**Background**

Our large three-pole motor contactor switches 690 V motors on vacuum interrupters. Fitters need a matched spare set of three poles, replaced together with the contactor dead. New contactors use the same set. We need 4,000 sets a year. It is a mid-priced industrial product: cost matters, but reliability comes first.

**Goals**

- Carry 820 A at 50 Hz in still air, losing no more than 300 W per set.
- Break and briefly carry 7 kA. Upstream fuses clear larger faults.
- Keep the contacts pressed together after 1 mm of total wear.
- Need no maintenance; the vacuum is sealed for life.

**Constraints**

- Insulation: 1,000 V, 8 kV impulse; at least 8 mm clearance and 14 mm creepage across the open pole.
- Set mass: 4.2 kg at most.
- Poles stand 70 mm apart, between partitions 62 mm clear. Apart from terminal screws, nothing may reach more than 47 mm in front of the pole axis.
- Each pole comes off forwards. The upper terminal takes two M5 screws at 11 mm pitch, its face 32.5 mm in front of the axis. The lower takes two at 12 mm, its face about 32 mm in front. The rows are 168 ±1.5 mm apart.
- A housing ledge 12 mm below the upper row, starting just over 22 mm behind the axis, supports a 6 mm thick tongue.
- An insulating forked lever enters from behind. It needs a slot 7.5 mm high round a neck no wider than 16.5 mm. Its lifting face travels from 148.5 to 145 mm below the upper row. It lifts with up to 190 N and opens with up to 150 N per pole.
- The contactor housing guards all live parts.

We have press, machining, moulding and vacuum furnace shops, and the usual suppliers of castings, ceramics, springs, wire goods, fasteners and plating.

**Design reasoning**

**Dividing 3.5 mm of fork travel**

The fork gives me 3.5 mm, and I have to divide it between opening the contacts and following their wear. I let them touch when the lifting face is 146.5 mm below the upper screw row. That leaves a 2 mm gap when open and 1.5 mm of overtravel when closed, so 1 mm of wear still leaves 0.5 mm in hand.

The fork could push the stem directly, but then the first tenth of a millimetre of wear would take away the fork's pressure. So a preloaded spring sits between fork and stem. It has 2.8 mm wire, 32 mm outside diameter and two active coils. Its rate is 81,500 × 2.8⁴ / (8 × 29.2³ × 2), about 12.6 N/mm. Fitted at 15.7 mm from 26.5 mm free, it gives 136 N, and 155 N after 1.5 mm of overtravel. The fork has 190 N to do it with.

Air pressure helps. The bellows' mean diameter is 30.5 mm, so 730 mm² × 0.101 N/mm² adds 74 N, and new contacts are pressed with about 230 N. After 1 mm of wear some 215 N remains, give or take a few newtons from the bellows. Against that stands the blow-off force. A 7 kA fault can peak near 17 kA, and 10⁻⁷ × I² × ln(16 / 0.22) is about 120 N. The 0.22 mm contact spot is my estimate, so this needs a test.

**A short ceramic between two copper cups**

A ceramic tube the full length of the bottle is the obvious envelope. But I need only 14 mm of creepage, and a long tube puts the arc inside the piece that must stay clean. I use an alumina ring 12 mm long between two copper cups 53 mm across, 79 mm in all. The arc burns inside the upper cup, whose copper takes up its heat. The ring is 56 mm across and stands 1.5 mm proud of the cups. Along its surface, over both end faces and chamfers, that makes 14.6 mm.

Copper shrinks more than alumina as the braze cools. The cup walls are 1.5 mm, but the last 8 mm is thinned to 0.8 mm, so that the rim yields and the ceramic does not crack.

A stainless vapour shield seats in the upper cup's rim and hangs through the ring, 2 mm from it. A second shield hangs from the moving stem over the bellows and reaches 4 mm past the end of the first. The two stay 2.75 mm apart radially, open or shut. The contacts are tungsten-copper discs, 32 × 4 mm, each centred on a pip on its stem.

**Protecting a 0.12 mm bellows**

The bellows is 316L, 28 mm long with 11 folds. It must not be over-compressed, and it must not be twisted when somebody tightens a bolt into the stem. A plastic guide bush handles both. Its end stops the stem's shoulder at 2.5 mm, which is 9% of the bellows' length. Two keys run in keyways in the stem with 0.2 mm of play in all. At 10 mm radius that is about 0.6 degrees of twist either way.

The bush is screwed to a stainless end ring brazed in the lower cup. The ring's tapped holes are blind, so no thread opens into the vacuum. Spanner flats on the stem take the tightening torque.

**820 A into a moving stem**

A sliding contact would wear and heat, so the lower connection flexes. Stacked foil bends well in one plane only; fine ropes also give sideways when the terminal is a little out of line. I use ten tinned ropes of 10 mm², in two layers of five: 820 / 100 = 8.2 A/mm². One layer would run at 16.4. A third would put the front of the lug at 47.7 mm, past the 47 mm limit. The ropes are only about 100 mm long, so their own losses warm them little.

Each layer ends in flattened copper tubes. One pair sits under the stem, the other on the terminal. An M8 bolt clamps the first pair to the stem's silvered end face with about 5 kN. On 156 mm² that is 32 MPa, as much as I want on copper softened by brazing.

At the top I could bolt a lug to the stem's end, but then every brazed height would add up in the position of the screw holes. A slit clamp on a plain 20 mm stem slides to the right height before it is tightened. Its body is 40 × 12 mm and its lug 24 × 6 mm, at 5.7 A/mm² clear of the screw holes. Making the body 20 mm thick would shed more heat, but would add about 0.44 kg to the set and use up the mass allowance.

**The stack under the stem**

The bolt also carries the drive. From the top come a disc that seats the spring, a conical washer, a steel spacer, and a second disc on the bolt head. The drive piece slides on the spacer's 11 mm hexagon, which keeps it facing the fork. The spacer's shoulder stops it after 2 mm, when the spring is 13.7 mm long and still 2.5 mm clear of solid. On opening, the fork runs back through the overtravel and then strikes the lower disc. That blow breaks light welds.

**Making 12,000 poles**

This volume pays for press tools and moulds. The cups are deep-drawn from one set of tools, with different holes pierced. Shields and discs are drawn too. The stems are cold-headed from oxygen-free copper, then turned; the moving one is also milled and tapped. The end ring is turned, the ceramic pressed and ground, the contacts sintered, and the bellows hydroformed. The clamp is sawn from extruded angle and milled. Guide and drive piece are moulded in glass-filled flame-retardant PBT, which asks for draft on the long walls and bores. The spacer is headed, the spring coiled and ground, and the ropes' sleeves are cut from oval tube. I buy ropes, screws, nuts, conical washers and getter strip.

Each electrode is brazed first, while it can still be inspected, with a filler that melts above the sealing heat. Then the bottle is stacked in a weighted jig and sealed in the vacuum furnace. Guide and screws follow, then the two connectors, then the spring stack. The bolt has about 5 mm of thread engaged before the spring bears. Last, a setting jig holds the clamp's holes 146.5 mm above the drive face while its screw is tightened.

**Check against the brief**

- *820 A, 300 W:* I estimate 250 W, most of it in the contacts. To be tested, together with the stem's temperature, because the plastic guide bears on it.
- *7 kA:* to be tested.
- *1 mm of wear:* met, with 0.5 mm of overtravel left.
- *Sealed for life:* vacuum and bellows life to be tested. A failed bottle cannot be repaired.
- *Clearance and creepage:* clearance is met, 12 mm for 8. Creepage is 14.6 mm for 14 as drawn, but not yet shown for a brazed ring. The creepage margin is thin, and braze creeping outwards would eat into it. The ring's drawing must keep metallising and braze within 0.3 mm of each cup, less the ring's own tolerance, or the ring must grow longer. The 1,000 V insulation and 8 kV impulse are to be tested.
- *Mass:* met, 3.7 to 3.8 kg of 4.2.
- *Room:* met. A pole is 57.6 mm wide, reaching 29.6 mm of 31 on its wider side, and 42.4 mm of 47 to the front. Live metal of neighbouring poles is 14 mm apart.
- *Terminals, ledge:* met. The rows are 167.6 mm apart, within 168 ±1.5, and the lugs' faces stand 32.5 and 31.75 mm in front. The tongue is 6 mm thick, its underside 12 mm below the upper row. Both lugs lie in front of their terminals and the fork's slot is open at the back, so that the pole can come off forwards. That is to be tested in the housing: the fixed stem's top stands 2.3 mm above the clamp's body and has to pass under the upper terminal, and the bolt's head over the lower one.
- *Fork:* met for slot, 7.5 mm, and travel, with stops at 2.5 mm for 2 and at 2 mm for 1.5. The neck is drawn at its limit of 16.5 mm, so its tolerance must run downwards only. The lift needs 155 N of the 190 N. Opening works against 74 N of air plus the bellows and the ropes, out of 150 N; to be tested.
- *Cost:* not worked out yet; it needs prices for tools and bought parts.

Three weak spots stay open. The guide's stop is only 0.5 mm beyond the working gap, so the contactor's own stop must be set well; I have to ask the buyer how closely it is. The conical washer is pressed by 0.45 mm, so 0.03 mm of settling costs some 7% of the bolt's force; heat cycles must show what remains before release. And the fixed stem is bare copper under its clamp, so it has to be clean when the clamp goes on, and the assembly instructions must call for that.

design.py (build123d, millimetres) builds the pieces and their assembly, and ends with product, the parts list, where each made piece names the folder of its shop programs. Its other words: bodies: what moves as one, the first standing still; show: about six seconds of the product at work; stands: false if it is held, hung or bolted down; part_of: the larger machine; yearly: how many are made in a year; spec: the ratings, loads, sizes and flows of such a product; tools: tool points with their payload; tolerances: datums, sizes and fits that matter, by piece.

FILE: design.py
"""Set of three vacuum interrupter poles for a 690 V, 820 A contactor, with the contacts closed."""
from math import degrees, radians, tan

from build123d import *


POLE_PITCH, POLE_H = 70, 182.6
POLES = {1: -POLE_PITCH, 2: 0, 3: POLE_PITCH}
STROKE = 2.5  # contact gap to the stop; the contactor uses 2
OVERTRAVEL = 2  # lift of the drive piece to its stop; the contactor uses 1.5
BRAZE_GAP = 0.2  # on the diameter
DRAFT, BORE_DRAFT = 1, 0.5  # degrees, on the mouldings

# Envelope
CUP_D, CUP_H = 53, 33.5
CUP_T = 1.5
CUP_R = 0.5  # inside the restruck corner
RIM_T, RIM_L = 0.8, 8  # the thinned rim yields as the braze cools, and spares the ceramic
RIM_BORE = CUP_D - 2 * RIM_T
RING_D, RING_H = 56, 12
RING_BORE, RING_CHAMFER = 48, 0.3
END_D, END_SPIGOT_D, END_BOSS_D, END_BORE, END_SHOULDER, END_H = 44, 40, 36, 24, 6.5, 12  # end ring
RECESS_D, RECESS_H = 37.5, 5  # sinks the guide's flange and screws in the end ring
GETTER_W, GETTER_T, GETTER_L = 4, 0.3, 30

# Stems and contacts
STEM_D = 20
EDGE = 0.3  # lead-in chamfers
CLAMP_PLAY = 0.03  # off the fixed stem; the screw takes it up
FIXED_OUT, COLLAR_D, COLLAR_H = 20, 36, 2
TIP_D, TIP_L, MOVING_OUT = 17, 5, 12
HEAD_D, FIXED_HEAD_L, MOVING_HEAD_D = 26, 22, 29
CONTACT_D, CONTACT_H, CONTACT_R = 32, 4, 1.5
PIP_D, PIP_H = 10, 1  # centres the contact
KEYWAY_W, KEYWAY_DEPTH, KEYWAY_END, KEYWAY_R = 4, 1.4, 37, 10  # two, opposite each other
KEYWAY_TOL = 0.02  # plus or minus on each flank: the keys run free, and the twist stays under 1 degree
FLATS_AF, FLATS_L, FLATS_R = 18, 6, 4.5  # for an ISO 691 spanner
TAP_DRILL, TAP_L, TAP_DRILL_L, DRILL_POINT = 6.8, 19, 23, 140  # ISO metric M8

# Bellows and shields
BELLOWS_D, BELLOWS_BORE, BELLOWS_L = 35, 26, 28
BELLOWS_PLY, BELLOWS_FOLDS, BELLOWS_FREE = 0.12, 11, 28.5
CUFF_L = 2  # each plain end of the bellows is brazed round a neck, on the end ring and on the stem
NECK_D = BELLOWS_BORE - BRAZE_GAP
SHIELD_T, SHIELD_R = 0.5, 1
HOOD_D, HOOD_H = 37.5, 19  # bellows shield; it covers the folds to 4 below the vapour shield's end
SHIELD_D, SHIELD_H, SHIELD_COLLAR_H = 44, 28, 4  # vapour shield
SHIELD_COLLAR_D = RIM_BORE - BRAZE_GAP

# Guide bush
SEAT_PLAY, SEAT_L, GUIDE_PLAY, GUIDE_LAND = 0.1, 2.5, 0.2, 3
GUIDE_FLANGE_D, GUIDE_FLANGE_T, GUIDE_FILLET = 37, 3, 0.5
KEY_L, KEY_PLAY = 20, 0.2  # the keys bear after 0.6 degrees of twist
GUIDE_SCREWS, GUIDE_CIRCLE, GUIDE_HOLE_D = 4, 30, 3.2  # ISO 273 fine clearance for M3
GUIDE_SCREW_D, GUIDE_SCREW_PITCH, GUIDE_SCREW_L = 3, 0.5, 6  # ISO metric M3
END_TAP_L, END_DRILL, END_DRILL_L = 4, 2.5, 5
BUTTON_FLANGE_D, BUTTON_FLANGE_T, BUTTON_D, BUTTON_H, BUTTON_AF = 6.9, 0.6, 5.2, 1.65, 2  # ISO 7380-2
GUIDE_D = END_BORE - SEAT_PLAY
GUIDE_PLACES = PolarLocations(GUIDE_CIRCLE / 2, GUIDE_SCREWS, 45).locations

# Terminal clamp; y is measured from the stem. The contactor's terminals lie behind this lug and the lower one
CLAMP_W, CLAMP_H, CLAMP_FRONT, CLAMP_BACK = 40, 12, -38.5, 22
TAIL_END, TAIL_T, SLIT_W = 40.5, 6, 5
LUG_W, LUG_T, LUG_TOP, SHOULDER_TOP, SHOULDER_R = 24, 6, 25.5, 16.5, 4
LUG_HOLE_D, LUG_HOLE_PITCH, LUG_HOLE_Z = 5.8, 11, 18  # ISO 273 coarse clearance for M5
SCREW_D, SCREW_L, SCREW_HOLE_D, SCREW_Y = 6, 50, 6.6, 15.5
WAIST_W, WAIST_Y = 38.4, (3.5, 9, 22, 25)  # seats of the washers, with a ramp at each end
WASHER_D, WASHER_BORE, WASHER_T = 12, 6.1, 1.2
SCREW_HEAD_D, SOCKET_AF, SOCKET_L, NUT_AF, NUT_H, SCREW_CHAMFER = 10, 5, 3.3, 10, 5.2, 0.6

# Flexible connector: two layers of ropes, each with a sleeve at both ends
ROPES, ROPE_D, ROPE_PITCH, ROPE_BEND_R = 5, 4.4, 4.5, 3.6  # ropes of 4.5 that touch, drawn solid and apart
ROPE_GRAMS_PER_MM = 0.09  # 10 mm2 each; so short that at 820 A their middle runs only 2 K above the sleeves
SLEEVE_W, SLEEVE_H, SLEEVE_LIP = 26, 5.3, 0.4
SLEEVE_T = 1.5  # pressed, the bore has 52 mm2 for 50 mm2 of strands
SLEEVE_OPEN_H = 7.5  # before pressing, when five ropes slide in side by side
BELL_ANGLE = 30  # the mouth widens to the lip, so that the strands bend over no edge
BELL_L = (SLEEVE_T - SLEEVE_LIP) / tan(radians(BELL_ANGLE))
SLEEVE_BORE = (SLEEVE_W - 2 * SLEEVE_T, SLEEVE_H - 2 * SLEEVE_T)
STEM_SLEEVE_L, STEM_SLEEVE_HOLE = 27, 12
LUG_SLEEVE_L, LUG_SLEEVE_HOLE, LUG_SLEEVE_Y = 20, 7.5, -34.4
FOOT_HOLE_D, FOOT_HOLE_PITCH = 5.5, 12  # ISO 273 clearance for M5
FOOT_HOLES = [(side * FOOT_HOLE_PITCH / 2, LUG_SLEEVE_HOLE) for side in (-1, 1)]

# Spring stack
DISC_D, DISC_H = 36, 3.5
DISC_T, DISC_R = 1.5, 0.5
SPRING_D, SPRING_WIRE = 32, 2.8  # with its ground ends it is solid at 11.2
SPRING_L = 15.7  # between its seats
SPRING_COILS, SPRING_FREE = 2, 26.5  # 136 N as fitted; at work, with air and bellows, 237 N on the contacts
DRIVE_D, DRIVE_WALL, DRIVE_RIM_T, DRIVE_RIM_H = 37, 2, 1.7, 4.5
FORK_GAP, KEEL_W, KEEL_FLAT, KEEL_ANGLE = 7.5, 16.5, 7, 27
DRIVE_H = FORK_GAP + DRIVE_WALL + DRIVE_RIM_H
LEAD_IN_L, LEAD_IN_H, DRIVE_FILLET = 3, 1.1, 0.5
SPACER_AF, SPACER_PLAY, SPACER_HEAD_D = 11, 0.2, 16
BOLT_D, BOLT_L, BOLT_HOLE_D, BOLT_AF, BOLT_HEAD_H = 8, 55, 8.4, 13, 5.3
LOCK_WASHER_D, LOCK_WASHER_BORE, LOCK_WASHER_T = 18, 8.2, 1.4
LOCK_WASHER_H, LOCK_WASHER_LAND = 1.9, 1  # under the bolt's 5 kN; it is 2.35 high when free

# Heights over the lower lug's end
Z_STEM = 58.4
Z_BOTTLE = Z_STEM + MOVING_OUT
Z_RING = Z_BOTTLE + CUP_H
Z_TOP = Z_RING + RING_H + CUP_H
Z_CONTACT = Z_TOP - FIXED_HEAD_L - CONTACT_H
Z_GUIDE = Z_BOTTLE + RECESS_H - GUIDE_FLANGE_T
Z_BELLOWS = Z_BOTTLE + END_H
Z_NECK = Z_BELLOWS + BELLOWS_L - CUFF_L
Z_HEAD = Z_BELLOWS + BELLOWS_L + SHIELD_T
Z_CLAMP = POLE_H - LUG_TOP
Z_SCREW = Z_CLAMP + CLAMP_H / 2
Z_SEAT = Z_STEM - 2 * SLEEVE_H
Z_SPRING = Z_SEAT - DISC_T - SPRING_L
Z_DISC = Z_SPRING - DRIVE_WALL - FORK_GAP
Z_BOLT = Z_DISC - DISC_T
Z_WASHER = Z_SEAT - DISC_T - LOCK_WASHER_H
GUIDE_L = Z_NECK - STROKE - Z_GUIDE
MOVING_SHANK_L, MOVING_HEAD_Z = Z_NECK - Z_STEM, Z_HEAD - Z_STEM
MOVING_L = Z_CONTACT - CONTACT_H - Z_STEM
SPACER_L = Z_WASHER - Z_DISC
SPACER_SHANK_L = DRIVE_H + OVERTRAVEL

# Inner and outer layer of ropes: y of the upright leg, z of the level leg, bend radius
LAYERS = [(LUG_SLEEVE_Y - k * SLEEVE_H, Z_SEAT + (k + 0.5) * SLEEVE_H, ROPE_BEND_R + k * SLEEVE_H) for k in (0, 1)]

UP = (Align.CENTER, Align.CENTER, Align.MIN)
DOWN = (Align.CENTER, Align.CENTER, Align.MAX)


def turned(outline, radii=()):
    """Revolves an (r, z) outline about z; radii lists (corner, radius)."""
    with BuildPart() as body:
        with BuildSketch(Plane.XZ) as section:
            Polygon(*outline, align=None)
            for corner, radius in radii:
                fillet(section.vertices().sort_by_distance(outline[corner])[0], radius)
        revolve(axis=Axis.Z)
    return body.part


def tube(d, bore, length):
    with BuildPart() as body:
        Cylinder(d / 2, length, align=UP)
        Hole(bore / 2)
    return body.part


def drawn_cup(d, height, wall, radius, hole):
    """A cup of sheet with a hole in its floor, open toward +z."""
    r = d / 2
    return turned([(hole / 2, 0), (r, 0), (r, height), (r - wall, height), (r - wall, wall), (hole / 2, wall)],
                  [(1, radius + wall), (4, radius)])


def bottle_cup(hole):
    with BuildPart() as cup:
        add(drawn_cup(CUP_D, CUP_H, CUP_T, CUP_R, hole))
        with Locations((0, 0, CUP_H)):
            Hole(RIM_BORE / 2, RIM_L)
    return cup.part


def make_upper_cup():
    return bottle_cup(HEAD_D + BRAZE_GAP)


def make_lower_cup():
    return bottle_cup(END_SPIGOT_D + BRAZE_GAP)


def tapped_hole(d, length, drill, drill_l):
    """The room of a blind tapped hole, from z = 0 upward."""
    point = drill / 2 / tan(radians(DRILL_POINT / 2))
    return turned([(0, 0), (d / 2, 0), (d / 2, length), (drill / 2, length), (drill / 2, drill_l), (0, drill_l + point)])


def make_end_ring():
    """Brazed into the lower cup. Its neck centres the bellows; the guide is screwed to blind holes on its air side."""
    hole = tapped_hole(GUIDE_SCREW_D, END_TAP_L, END_DRILL, END_DRILL_L)
    with BuildPart() as ring:
        Cylinder(END_SPIGOT_D / 2, CUP_T, align=UP)
        with Locations((0, 0, CUP_T)):
            Cylinder(END_D / 2, END_SHOULDER - CUP_T, align=UP)
        Cylinder(END_BOSS_D / 2, END_H, align=UP)
        Cylinder(NECK_D / 2, END_H + CUFF_L, align=UP)
        chamfer(ring.edges().sort_by(Axis.Z)[-1], EDGE)
        Hole(END_BORE / 2)
        Cylinder(RECESS_D / 2, RECESS_H, align=UP, mode=Mode.SUBTRACT)
        chamfer(ring.edges().sort_by_distance((0, -1, RECESS_H))[0], GUIDE_FILLET)
        with Locations((0, 0, RECESS_H)), Locations(*GUIDE_PLACES):
            add(hole, mode=Mode.SUBTRACT)
    return ring.part


def make_getter():
    """Lies round the end ring, out of the arc's sight; the sealing run activates it."""
    with BuildPart() as strip:
        with BuildSketch(Plane.XZ), Locations((END_BOSS_D / 2, 0)):
            Rectangle(GETTER_T, GETTER_W, align=(Align.MIN, Align.CENTER))
        revolve(axis=Axis.Z, revolution_arc=degrees(2 * GETTER_L / END_BOSS_D))
    return strip.part


def make_insulating_ring():
    with BuildPart() as ring:
        Cylinder(RING_D / 2, RING_H, align=UP)
        Hole(RING_BORE / 2)
        chamfer(ring.edges().filter_by(GeomType.CIRCLE), RING_CHAMFER)
    return ring.part


def make_vapour_shield():
    """Its collar seats in the upper cup's rim, round the arc; its tube hangs through the ceramic and keeps it clean."""
    r, t, collar, step = SHIELD_D / 2, SHIELD_T, SHIELD_COLLAR_D / 2, SHIELD_H - SHIELD_COLLAR_H
    return turned([(r, 0), (r, step), (collar, step), (collar, SHIELD_H), (collar - t, SHIELD_H), (collar - t, step + t),
                   (r - t, step + t), (r - t, 0)],
                  [(1, SHIELD_R), (2, SHIELD_R + t), (5, SHIELD_R), (6, SHIELD_R + t)])


def make_bellows_shield():
    return drawn_cup(HOOD_D, HOOD_H, SHIELD_T, SHIELD_R, BELLOWS_BORE)


def make_bellows():
    """The room that its folds and its two cuffs take"""
    return tube(BELLOWS_D, BELLOWS_BORE, BELLOWS_L)


def make_contact():
    """The arcing face is z = 0."""
    with BuildPart() as contact:
        Cylinder(CONTACT_D / 2, CONTACT_H, align=UP)
        fillet(contact.edges().sort_by(Axis.Z)[0], CONTACT_R)
        with Locations((0, 0, CONTACT_H)):
            Hole(PIP_D / 2, PIP_H)
    return contact.part


def make_fixed_stem():
    """The collar's brazed face is z = 0."""
    with BuildPart() as stem:
        Cylinder((STEM_D - CLAMP_PLAY) / 2, COLLAR_H + FIXED_OUT, align=UP)
        Cylinder(COLLAR_D / 2, COLLAR_H, align=UP)
        Cylinder(HEAD_D / 2, FIXED_HEAD_L, align=DOWN)
        Cylinder((PIP_D - BRAZE_GAP) / 2, FIXED_HEAD_L + PIP_H, align=DOWN)
        ends = stem.edges().sort_by(Axis.Z)
        chamfer([ends[0], ends[-1]], EDGE)
    return stem.part


def make_moving_stem():
    """The silvered face that takes the connector is z = 0."""
    with BuildPart() as stem:
        Cylinder(TIP_D / 2, TIP_L, align=UP)
        with Locations((0, 0, MOVING_L)):
            for d, start in ((STEM_D, TIP_L), (NECK_D, MOVING_SHANK_L), (MOVING_HEAD_D, MOVING_HEAD_Z)):
                Cylinder(d / 2, MOVING_L - start, align=DOWN)
            Cylinder((PIP_D - BRAZE_GAP) / 2, PIP_H, align=UP)
        tip, step, neck, *_, pip = stem.edges().filter_by(GeomType.CIRCLE).group_by(Axis.Z)
        chamfer([level.sort_by(SortBy.RADIUS)[-1] for level in (tip, step, neck, pip)], EDGE)
        add(tapped_hole(BOLT_D, TAP_L, TAP_DRILL, TAP_DRILL_L), mode=Mode.SUBTRACT)
        with BuildSketch(Plane.XZ):  # keyways
            with GridLocations(STEM_D - 2 * KEYWAY_DEPTH + 2 * KEYWAY_R, 0, 2, 1):
                SlotCenterToCenter(2 * KEYWAY_END, 2 * KEYWAY_R, rotation=90)
        extrude(amount=KEYWAY_W / 2, both=True, mode=Mode.SUBTRACT)
        with BuildSketch(Plane.XZ):  # spanner flats
            with GridLocations(FLATS_AF + 2 * FLATS_R, 0, 2, 1):
                SlotCenterToCenter(2 * (TIP_L + FLATS_L), 2 * FLATS_R, rotation=90)
        extrude(amount=STEM_D / 2, both=True, mode=Mode.SUBTRACT)
    return stem.part


def guide_outside():
    r, flange, seat = GUIDE_D / 2, GUIDE_FLANGE_D / 2, GUIDE_FLANGE_T + SEAT_L
    return turned([(0, 0), (flange, 0), (flange, GUIDE_FLANGE_T), (r, GUIDE_FLANGE_T), (r, seat),
                   (r - (GUIDE_L - seat) * tan(radians(DRAFT)), GUIDE_L), (0, GUIDE_L)], [(3, GUIDE_FILLET)])


def make_guide_bush():
    """Screwed to the end ring. Its keys keep the bellows from twisting, and its top end stops the stem's neck."""
    bore = (STEM_D + GUIDE_PLAY) / 2
    wide = bore + (GUIDE_L - GUIDE_LAND) * tan(radians(BORE_DRAFT))
    low_land = [(bore, 0), (bore, GUIDE_LAND), (wide, GUIDE_L)]
    high_land = [(wide, 0), (bore, GUIDE_L - GUIDE_LAND), (bore, GUIDE_L)]
    with BuildPart() as guide:
        add(guide_outside())
        for quarter, wall in enumerate(2 * [low_land, high_land]):  # drafted in turn, so that both ends have true lands
            with BuildSketch(Plane.XZ.rotated((0, 0, 90 * quarter - 45))):
                Polygon((0, 0), *wall, (0, GUIDE_L), align=None)
            revolve(axis=Axis.Z, revolution_arc=90, mode=Mode.SUBTRACT)
        with Locations(*GUIDE_PLACES):
            Hole(GUIDE_HOLE_D / 2)
        with BuildSketch(Plane.XY.offset(GUIDE_LAND)) as keys, GridLocations(2 * bore, 0, 2, 1):
            Rectangle(2 * KEYWAY_DEPTH - KEY_PLAY, KEYWAY_W - KEY_PLAY)
        extrude(amount=-GUIDE_LAND)
        extrude(keys.sketch, KEY_L - GUIDE_LAND, taper=BORE_DRAFT)
    return guide.part


def make_terminal_clamp():
    with BuildPart() as clamp:
        with BuildSketch(Plane.YZ):
            Polygon((CLAMP_FRONT, 0), (CLAMP_BACK, 0), (CLAMP_BACK, CLAMP_H - TAIL_T), (TAIL_END, CLAMP_H - TAIL_T),
                    (TAIL_END, CLAMP_H), (CLAMP_FRONT + LUG_T, CLAMP_H), (CLAMP_FRONT + LUG_T, LUG_TOP),
                    (CLAMP_FRONT, LUG_TOP), align=None)
        extrude(amount=CLAMP_W / 2, both=True)
        with BuildSketch(Plane.XZ.offset(-CLAMP_FRONT)):  # shoulders and holes of the lug
            with Locations((0, SHOULDER_TOP + LUG_W / 2)), GridLocations(2 * LUG_W, 0, 2, 1):
                RectangleRounded(LUG_W, LUG_W, SHOULDER_R)
            with Locations((0, LUG_HOLE_Z)), GridLocations(LUG_HOLE_PITCH, 0, 2, 1):
                Circle(LUG_HOLE_D / 2)
        extrude(amount=-LUG_T, mode=Mode.SUBTRACT)
        with BuildSketch():  # washer seats, bore and slit
            Polygon(*zip((CLAMP_W / 2, WAIST_W / 2, WAIST_W / 2, CLAMP_W / 2), reversed(WAIST_Y)), align=None)
            mirror(about=Plane.YZ)
            Circle(STEM_D / 2)
            Rectangle(SLIT_W, TAIL_END, align=(Align.CENTER, Align.MIN))
        extrude(amount=CLAMP_H, mode=Mode.SUBTRACT)
        with Locations(Location((0, SCREW_Y, CLAMP_H / 2), (0, 90, 0))):
            Hole(SCREW_HOLE_D / 2)
    return clamp.part


def sleeve(length, hole_d, holes, height=SLEEVE_H):
    """Oval tube along z from its free end to its bell mouth, as pressed on the ropes, with holes at (x, z)."""
    with BuildPart() as body:
        with BuildSketch():
            SlotOverall(SLEEVE_W, height)
            SlotOverall(SLEEVE_W - 2 * SLEEVE_T, height - 2 * SLEEVE_T, mode=Mode.SUBTRACT)
        extrude(amount=length)
        with BuildSketch(Plane.XY.offset(length)):
            SlotOverall(SLEEVE_W - 2 * SLEEVE_LIP, height - 2 * SLEEVE_LIP)
        extrude(amount=-BELL_L, taper=BELL_ANGLE, mode=Mode.SUBTRACT)
        with BuildSketch(Plane.XZ):
            with Locations(*holes):
                Circle(hole_d / 2)
        extrude(amount=height, both=True, mode=Mode.SUBTRACT)
    return body.part


def make_stem_sleeve():
    return sleeve(STEM_SLEEVE_L, BOLT_HOLE_D, [(0, STEM_SLEEVE_HOLE)])


def make_lug_sleeve():
    return sleeve(LUG_SLEEVE_L, FOOT_HOLE_D, FOOT_HOLES)


def under_stem(z):
    """The place of a stem sleeve."""
    return Location((0, STEM_SLEEVE_HOLE, z), (90, 0, 0))


def ropes(y, z, radius):
    """Five fine-stranded ropes side by side, with their ends as the sleeves' press and punch leave them."""
    foot_l, head_l = LUG_SLEEVE_L - BELL_L, STEM_SLEEVE_L - BELL_L
    sleeves = [Pos(0, y, 0) * make_lug_sleeve(), under_stem(z) * make_stem_sleeve()]
    with BuildPart() as layer:
        with BuildLine(Plane.YZ):
            FilletPolyline((y, foot_l), (y, z), (STEM_SLEEVE_HOLE - head_l, z), radius=radius)
        with BuildSketch(Plane((0, y, foot_l))):
            with GridLocations(ROPE_PITCH, 0, ROPES, 1):
                Circle(ROPE_D / 2)
        sweep()
        add(sleeves, mode=Mode.SUBTRACT)
        with BuildSketch(Plane((0, y, 0))):
            SlotOverall(*SLEEVE_BORE)
        extrude(amount=foot_l)
        with BuildSketch(under_stem(z)):
            SlotOverall(*SLEEVE_BORE)
        extrude(amount=head_l)
        Hole(BOLT_HOLE_D / 2)
        with Locations(Plane.XZ), Locations(*FOOT_HOLES):
            Hole(FOOT_HOLE_D / 2)
    return layer.part


def make_inner_braid():
    return ropes(*LAYERS[0])


def make_outer_braid():
    return ropes(*LAYERS[1])


def make_seat_disc():
    """One seats the spring; a second carries the drive piece and takes the fork's opening blow."""
    return drawn_cup(DISC_D, DISC_H, DISC_T, DISC_R, BOLT_HOLE_D)


def make_contact_spring():
    return tube(SPRING_D, SPRING_D - 2 * SPRING_WIRE, SPRING_L)


def make_spacer():
    """Takes the bolt's force to the connector. Its hexagon keeps the drive piece's heading; its shoulder stops it."""
    with BuildPart() as spacer:
        with BuildSketch():
            RegularPolygon(SPACER_AF / 2, 6, major_radius=False)
        extrude(amount=SPACER_SHANK_L)
        with Locations((0, 0, SPACER_L)):
            Cylinder(SPACER_HEAD_D / 2, SPACER_L - SPACER_SHANK_L, align=DOWN)
        Hole(BOLT_HOLE_D / 2)
    return spacer.part


def make_drive_piece():
    """The contactor's fork straddles the keel and lifts the plate; z = 0 rests on the bottom disc."""
    r = DRIVE_D / 2
    with BuildPart() as drive:
        with BuildSketch(Plane.XY.offset(FORK_GAP)) as keel:
            Rectangle(KEEL_W, DRIVE_D, align=(Align.CENTER, Align.MAX))
            Circle(r, mode=Mode.INTERSECT)
            Circle(KEEL_W / 2)
        extrude(amount=-FORK_GAP)
        with BuildSketch():  # hollow in the keel
            offset(keel.sketch_local, -DRIVE_WALL)
            Circle(KEEL_W / 2, mode=Mode.SUBTRACT)
        extrude(amount=FORK_GAP, mode=Mode.SUBTRACT)
        draft(drive.faces().filter_by(Plane.XY, reverse=True), Plane.XY.offset(FORK_GAP), -DRAFT)
        with BuildSketch(Plane.YZ):  # sloped underside
            Polygon((-KEEL_FLAT, 0), (-r, (r - KEEL_FLAT) * tan(radians(KEEL_ANGLE))), (-r, 0), align=None)
        extrude(amount=r, both=True, mode=Mode.SUBTRACT)
        with BuildSketch(Plane.XY.offset(FORK_GAP)):  # plate, square at the back
            Circle(r)
            Rectangle(DRIVE_D, r, align=(Align.CENTER, Align.MIN))
        extrude(amount=DRIVE_WALL)
        with BuildSketch(Plane.YZ), Locations((r, FORK_GAP)):  # lead-in for the fork
            Polygon((-LEAD_IN_L, 0), (0, 0), (0, LEAD_IN_H), align=None)
        extrude(amount=r, both=True, mode=Mode.SUBTRACT)
        with BuildSketch(Plane.XY.offset(FORK_GAP + DRIVE_WALL)):  # rim round the spring, and hub
            Circle(r)
            Circle(r - DRIVE_RIM_T, mode=Mode.SUBTRACT)
            Circle(KEEL_W / 2)
        extrude(amount=DRIVE_RIM_H, taper=DRAFT)
        circles = drive.edges().filter_by(GeomType.CIRCLE)
        plate_top = circles.filter_by_position(Axis.Z, FORK_GAP + DRIVE_WALL / 2, DRIVE_H - DRIVE_RIM_H / 2)
        fillet(plate_top.sort_by(SortBy.RADIUS)[0], DRIVE_FILLET)
        with BuildSketch(Plane.XY.offset(FORK_GAP + DRIVE_WALL)):  # bore, drafted both ways from the parting
            RegularPolygon((SPACER_AF + SPACER_PLAY) / 2, 6, major_radius=False)
        extrude(amount=DRIVE_H, both=True, taper=-BORE_DRAFT, mode=Mode.SUBTRACT)
    return drive.part


def make_clamp_screw():
    """ISO 4762 M6, tightened to 6 Nm."""
    with BuildPart() as screw:
        Cylinder(SCREW_HEAD_D / 2, SCREW_D, align=UP)
        Cylinder(SCREW_D / 2, SCREW_L, align=DOWN)
        ends = screw.edges().sort_by(Axis.Z)
        chamfer([ends[0], ends[-1]], SCREW_CHAMFER)
        with BuildSketch(Plane.XY.offset(SCREW_D)):
            RegularPolygon(SOCKET_AF / 2, 6, major_radius=False)
        extrude(amount=-SOCKET_L, mode=Mode.SUBTRACT)
    return screw.part


def hexagon(flats, height):
    """A hexagon with its corners turned off, as on nuts and bolt heads."""
    r, rise = flats / 2, tan(radians(30)) * flats / 10
    with BuildPart() as body:
        with BuildSketch():
            RegularPolygon(r, 6, major_radius=False)
        extrude(amount=height)
        add(turned([(0, 0), (r - 0.1, 0), (1.2 * r, rise), (1.2 * r, height - rise), (r - 0.1, height), (0, height)]),
            mode=Mode.INTERSECT)
    return body.part


def make_clamp_nut():
    """ISO 4032 M6."""
    with BuildPart() as nut:
        add(hexagon(NUT_AF, NUT_H))
        Hole(SCREW_D / 2)
    return nut.part


def make_clamp_washer():
    """Conical spring washer, pressed flat."""
    return tube(WASHER_D, WASHER_BORE, WASHER_T)


def make_centre_bolt():
    """ISO 4017 M8."""
    with BuildPart() as bolt:
        add(hexagon(BOLT_AF, BOLT_HEAD_H))
        Cylinder(BOLT_D / 2, BOLT_L, align=DOWN)
        chamfer(bolt.edges().sort_by(Axis.Z)[0], SCREW_CHAMFER)
    return bolt.part


def make_lock_washer():
    """Conical spring washer; its rim bears where the sleeves back the disc, and follows them if they settle."""
    bore, rim, land, rise = LOCK_WASHER_BORE / 2, LOCK_WASHER_D / 2, LOCK_WASHER_LAND, LOCK_WASHER_H - LOCK_WASHER_T
    return turned([(bore, 0), (bore + land, 0), (rim, rise), (rim, LOCK_WASHER_H), (rim - land, LOCK_WASHER_H),
                   (bore, LOCK_WASHER_T)])


def make_guide_screw():
    """ISO 7380-2 M3, tightened to 0.25 Nm."""
    with BuildPart() as screw:
        Cylinder(BUTTON_D / 2, BUTTON_H, align=UP)
        fillet(screw.edges().sort_by(Axis.Z)[-1], BUTTON_H - BUTTON_FLANGE_T)
        Cylinder(BUTTON_FLANGE_D / 2, BUTTON_FLANGE_T, align=UP)
        Cylinder(GUIDE_SCREW_D / 2, GUIDE_SCREW_L, align=DOWN)
        with BuildSketch(Plane.XY.offset(BUTTON_FLANGE_T)):
            RegularPolygon(BUTTON_AF / 2, 6, major_radius=False)
        extrude(amount=BUTTON_H, mode=Mode.SUBTRACT)
    return screw.part


def each_pole(piece, *places):
    """Copies of a piece at the given places in each pole, pole by pole."""
    return [Pos(x, 0, 0) * place * piece for x in POLES.values() for place in places]


def upright(z):
    return Location((0, 0, z))


def inverted(z):
    return Location((0, 0, z), (180, 0, 0))


def on_screw(x):
    """On the clamp screw's axis, facing away from the clamp."""
    return Location((x, SCREW_Y, Z_SCREW), (0, 90 if x > 0 else -90, 0))


if __name__ == "__main__":
    assembly = Compound(children=[
        *each_pole(make_terminal_clamp(), upright(Z_CLAMP)),  # Terminal clamp
        *each_pole(make_clamp_screw(), on_screw(WAIST_W / 2 + WASHER_T)),  # Clamp screw
        *each_pole(make_clamp_washer(), on_screw(WAIST_W / 2), on_screw(-WAIST_W / 2)),  # Clamp washer
        *each_pole(make_clamp_nut(), on_screw(-WAIST_W / 2 - WASHER_T)),  # Clamp nut
        *each_pole(make_fixed_stem(), upright(Z_TOP)),  # Fixed stem
        *each_pole(make_upper_cup(), inverted(Z_TOP)),  # Upper cup
        *each_pole(make_insulating_ring(), upright(Z_RING)),  # Insulating ring
        *each_pole(make_lower_cup(), upright(Z_BOTTLE)),  # Lower cup
        *each_pole(make_end_ring(), upright(Z_BOTTLE)),  # End ring
        *each_pole(make_getter(), upright(Z_BOTTLE + (END_SHOULDER + END_H) / 2)),  # Getter
        *each_pole(make_vapour_shield(), upright(Z_RING + RING_H + RIM_L - SHIELD_H)),  # Vapour shield
        *each_pole(make_contact(), upright(Z_CONTACT), inverted(Z_CONTACT)),  # Contact
        *each_pole(make_moving_stem(), upright(Z_STEM)),  # Moving stem
        *each_pole(make_bellows_shield(), inverted(Z_HEAD)),  # Bellows shield
        *each_pole(make_bellows(), upright(Z_BELLOWS)),  # Bellows
        *each_pole(make_guide_bush(), upright(Z_GUIDE)),  # Guide bush
        *each_pole(make_guide_screw(), *[place * inverted(Z_GUIDE) for place in GUIDE_PLACES]),  # Guide screw
        *each_pole(make_inner_braid(), upright(0)),  # Inner braid
        *each_pole(make_outer_braid(), upright(0)),  # Outer braid
        *each_pole(make_stem_sleeve(), *[under_stem(z) for _, z, _ in LAYERS]),  # Stem sleeve
        *each_pole(make_lug_sleeve(), *[Location((0, y, 0)) for y, _, _ in LAYERS]),  # Lug sleeve
        *each_pole(make_seat_disc(), inverted(Z_SEAT), inverted(Z_DISC)),  # Seat disc
        *each_pole(make_contact_spring(), upright(Z_SPRING)),  # Contact spring
        *each_pole(make_spacer(), upright(Z_DISC)),  # Spacer
        *each_pole(make_drive_piece(), upright(Z_DISC)),  # Drive piece
        *each_pole(make_lock_washer(), upright(Z_WASHER)),  # Lock washer
        *each_pole(make_centre_bolt(), inverted(Z_BOLT)),  # Centre bolt
    ])

ABOVE, BELOW, RIGHT, LEFT, BEHIND = [0, 0, 1], [0, 0, -1], [1, 0, 0], [-1, 0, 0], [0, 1, 0]


def put(copy, way=None, travel=None):
    return {"put": [copy], "from": way, "travel": travel} if way else {"put": [copy]}


def pole(n, x):
    """Joins, joints and order of assembly of pole n."""
    (clamp, screw, nut, fixed, upper, ring, lower, end, getter, shield, moving, hood, bellows, guide, inner, outer,
     spring, spacer, drive, lock, bolt) = (f"{name}-{n}" for name in (
         "Terminal clamp", "Clamp screw", "Clamp nut", "Fixed stem", "Upper cup", "Insulating ring", "Lower cup",
         "End ring", "Getter", "Vapour shield", "Moving stem", "Bellows shield", "Bellows", "Guide bush", "Inner braid",
         "Outer braid", "Contact spring", "Spacer", "Drive piece", "Lock washer", "Centre bolt"))
    washers, contacts, heads, lugs, discs = ([f"{name}-{2 * n - 1}", f"{name}-{2 * n}"] for name in (
        "Clamp washer", "Contact", "Stem sleeve", "Lug sleeve", "Seat disc"))
    guide_screws = [f"Guide screw-{GUIDE_SCREWS * n - k}" for k in range(GUIDE_SCREWS)]
    stem, driver, gap, wipe = f"stem {n}", f"drive {n}", f"gap {n}", f"overtravel {n}"
    return {
        "bodies": [(stem, [moving, contacts[1], hood, *heads, *discs, spring, spacer, lock, bolt]), (driver, [drive])],
        # The filler foil in each brazed joint is not drawn
        "joins": [[a, b, "braze"] for a, b in (
            (contacts[0], fixed), (fixed, upper), (shield, upper), (upper, ring), (ring, lower), (lower, end),
            (bellows, end), (bellows, moving), (hood, moving), (contacts[1], moving))]
        + [[getter, end, "weld"],  # two spots
           [clamp, fixed, "clamp"], [heads[0], inner, "crimp"], [heads[1], outer, "crimp"],
           [lugs[0], inner, "crimp"], [lugs[1], outer, "crimp"],
           [bolt, moving, "glue"]],  # thread-locking adhesive; 8 Nm give 32 MPa on the annealed stem's face
        "joints": [
            {"name": gap, "type": "slide", "on": "frame", "moves": stem, "at": [x, 0, Z_BELLOWS], "axis": BELOW,
             "range": [0, STROKE], "holds_by": "load"},  # 74 N of air pressure on the bellows keeps the contacts shut
            {"name": wipe, "type": "slide", "on": stem, "moves": driver, "at": [x, 0, Z_SPRING], "axis": ABOVE,
             "range": [0, OVERTRAVEL]}],
        "stops": [{"joint": gap, "at": 0, "between": contacts},
                  {"joint": gap, "at": STROKE, "between": [moving, guide]},
                  {"joint": wipe, "at": 0, "between": [drive, discs[1]]},
                  {"joint": wipe, "at": OVERTRAVEL, "between": [drive, spacer]}],
        "springs": [{"copy": bellows, "from": ["frame", [x, 0, Z_BELLOWS]],
                     "to": [stem, [x, 0, Z_BELLOWS + BELLOWS_L]]},
                    {"copy": spring, "from": [driver, [x, 0, Z_SPRING]], "to": [stem, [x, 0, Z_SPRING + SPRING_L]]}],
        "slings": [[inner, stem, "frame"], [outer, stem, "frame"]],
        "fills": [{"in": lower, "of": "vacuum", "litres": 0.08}],
        "mounted": [clamp, lugs[0]],  # the terminal's two screws hold the outer lug sleeve as well
        "order": [
            # Both electrodes are brazed first, open to view, with a filler that melts above the sealing run's heat
            {"group": f"fixed electrode {n}", "steps": [
                put(upper), put(fixed, ABOVE, 30), put(contacts[0], BELOW, 20), put(shield, BELOW, 20)]},
            {"group": f"moving electrode {n}", "steps": [
                put(moving), put(contacts[1], ABOVE, 10), put(hood, BELOW, 60), put(bellows, BELOW, 60)]},
            {"group": f"end {n}", "steps": [put(end), put(getter, ABOVE, 10)]},
            # In the sealing run a weighted jig centres cups and ceramic, and keys the stem to the end ring's holes
            {"group": f"bottle {n}", "steps": [
                put(lower), put(f"@end {n}", ABOVE, 40), put(f"@moving electrode {n}", ABOVE, 50), put(ring, ABOVE, 30),
                put(f"@fixed electrode {n}", ABOVE, 35)]},
            put(f"@bottle {n}", ABOVE, 130), put(guide, BELOW, 55), {"put": guide_screws, "from": BELOW, "travel": 25},
            {"group": f"outer connector {n}", "steps": [put(outer), put(heads[1], BEHIND, 30), put(lugs[1], BELOW, 25)]},
            put(f"@outer connector {n}", BELOW, 10),
            {"group": f"inner connector {n}", "steps": [put(inner), put(heads[0], BEHIND, 30), put(lugs[0], BELOW, 25)]},
            put(f"@inner connector {n}", BELOW, 60),
            # The bolt enters 5 before the spring bears; a jig holds the stem's flats, the sleeves and the keel in line
            *[put(copy, BELOW, 80) for copy in (discs[0], lock, spacer, spring, drive, discs[1], bolt)],
            # The clamp takes up all the tolerances of height: it is tightened in a setting jig, parallel to the lower
            # lug, with its holes 146.5 +-0.05 above the underside of the drive piece's plate
            put(clamp, ABOVE, 20), put(washers[0], RIGHT, 5), put(screw, RIGHT, 55), put(washers[1], LEFT, 10),
            put(nut, LEFT, 10)],
    }


def all_poles(key):
    return [entry for n, x in POLES.items() for entry in pole(n, x)[key]]


def made(folder, material, finish, **more):
    return {"folder": folder, "material": material, "finish": finish, **more}


def rope(length):
    """Stock rope, sold by the metre and cut to length."""
    return {"bought": f"tinned copper rope 10 mm2, DIN 46438, {ROPES} lengths of {length}",
            "material": "stranded copper rope", "finish": "tin", "grams": round(ROPES * length * ROPE_GRAMS_PER_MM)}


product = {
    "name": "Vacuum interrupter set for a contactor",
    "yearly": 4000,
    "part_of": "three-pole vacuum contactor",
    "stands": False,
    "pieces": {
        "Terminal clamp": made("terminal_clamp", "copper ETP", "tin"),
        "Fixed stem": made("fixed_stem", "copper OFHC", "copper"),
        "Moving stem": made("moving_stem", "copper OFHC", "copper"),
        "Upper cup": made("upper_cup", "copper OFHC", "copper"),
        "Lower cup": made("lower_cup", "copper OFHC", "copper"),
        "Insulating ring": made("insulating_ring", "ceramic Al2O3", "#a9adb2 glaze"),
        "Contact": made("contact", "tungsten-copper contact", "tungsten-copper"),
        "Vapour shield": made("vapour_shield", "stainless steel 304L", "stainless steel"),
        "Bellows shield": made("bellows_shield", "stainless steel 304L", "stainless steel"),
        "Bellows": made("bellows", "stainless steel 316L", "stainless steel"),
        "End ring": made("end_ring", "stainless steel 304L", "stainless steel"),
        "Guide bush": made("guide_bush", "PBT-GF30 V0", "black plastic"),
        "Stem sleeve": made("stem_sleeve", "copper ETP", "tin", set=True),
        "Lug sleeve": made("lug_sleeve", "copper ETP", "tin", set=True),
        "Seat disc": made("seat_disc", "steel DC01", "zinc steel"),
        "Contact spring": made("contact_spring", "spring steel", "zinc steel"),
        "Spacer": made("spacer", "cold-heading steel C10C", "zinc steel"),
        "Drive piece": made("drive_piece", "PBT-GF30 V0", "#c4b69c plastic"),
        "Inner braid": rope(96),
        "Outer braid": rope(104),
        "Clamp screw": {"bought": f"ISO4762 M{SCREW_D}x{SCREW_L}", "finish": "blackened steel"},
        "Clamp nut": {"bought": f"ISO4032 M{SCREW_D}", "finish": "blackened steel"},
        "Clamp washer": {"bought": "conical spring washer M6, NF E 25-511 Z, 6.1 x 12 x 1.2",
                         "material": "spring steel", "finish": "blackened steel"},
        "Centre bolt": {"bought": f"ISO4017 M{BOLT_D}x{BOLT_L}"},
        "Lock washer": {"bought": "conical spring washer M8, NF E 25-511 M, 8.2 x 18 x 1.4",
                        "material": "spring steel", "finish": "zinc steel"},
        "Guide screw": {"bought": "flanged button head screw ISO 7380-2 M3x6, A2, with locking patch",
                        "material": "stainless steel 304", "finish": "stainless steel",
                        "threads": [{"male": True, "d": GUIDE_SCREW_D, "pitch": GUIDE_SCREW_PITCH, "from": [0, 0, 0],
                                     "to": [0, 0, -GUIDE_SCREW_L]}]},
        "Getter": {"bought": f"getter strip, Zr-Al on nickel, {GETTER_L} x {GETTER_W} x {GETTER_T}",
                   "material": "nickel alloy 200", "finish": "nickel"},
    },
    "tolerances": {"Moving stem": {"features": [
        {"at": [side * (STEM_D - KEYWAY_DEPTH) / 2, flank * KEYWAY_W / 2, KEYWAY_END / 2], "place": KEYWAY_TOL}
        for side in (-1, 1) for flank in (-1, 1)]}},
    "bodies": {"frame": [], **dict(all_poles("bodies"))},
    **{key: all_poles(key) for key in ("joins", "joints", "stops", "springs", "slings", "fills", "mounted", "order")},
    "show": [{"move": {f"{joint} {n}": value for n in POLES}, "seconds": seconds} for joint, value, seconds in 2 * (
        ("gap", STROKE, 1), ("gap", 0, 0.8), ("overtravel", OVERTRAVEL, 0.6), ("overtravel", 0, 0.6))],
    "spec": {
        "volts": 690, "amps": 820, "hz": 50, "ka": 7, "bil_kv": 8, "watts_lost": 250, "cooling": "AN", "ip": "IP00",
        "grams": 3667, "size": [None, None, POLE_H],
        "mates": [*[[f"Terminal clamp-{n}", f"holes {LUG_HOLE_PITCH}"] for n in POLES],
                  *[[f"Lug sleeve-{2 * n - 1}", f"holes {FOOT_HOLE_PITCH}"] for n in POLES],
                  *[[f"Drive piece-{n}", "contactor's drive fork"] for n in POLES]],
        "swap": {"pull": [0, -1, 0], "grip": "Terminal clamp-1", "release": "four M5 terminal screws a pole",
                 "live": False, "tools": True},
        "loads": [{"joint": "overtravel 1", "newtons": 190}, {"joint": "gap 1", "newtons": 150}],
    },
}
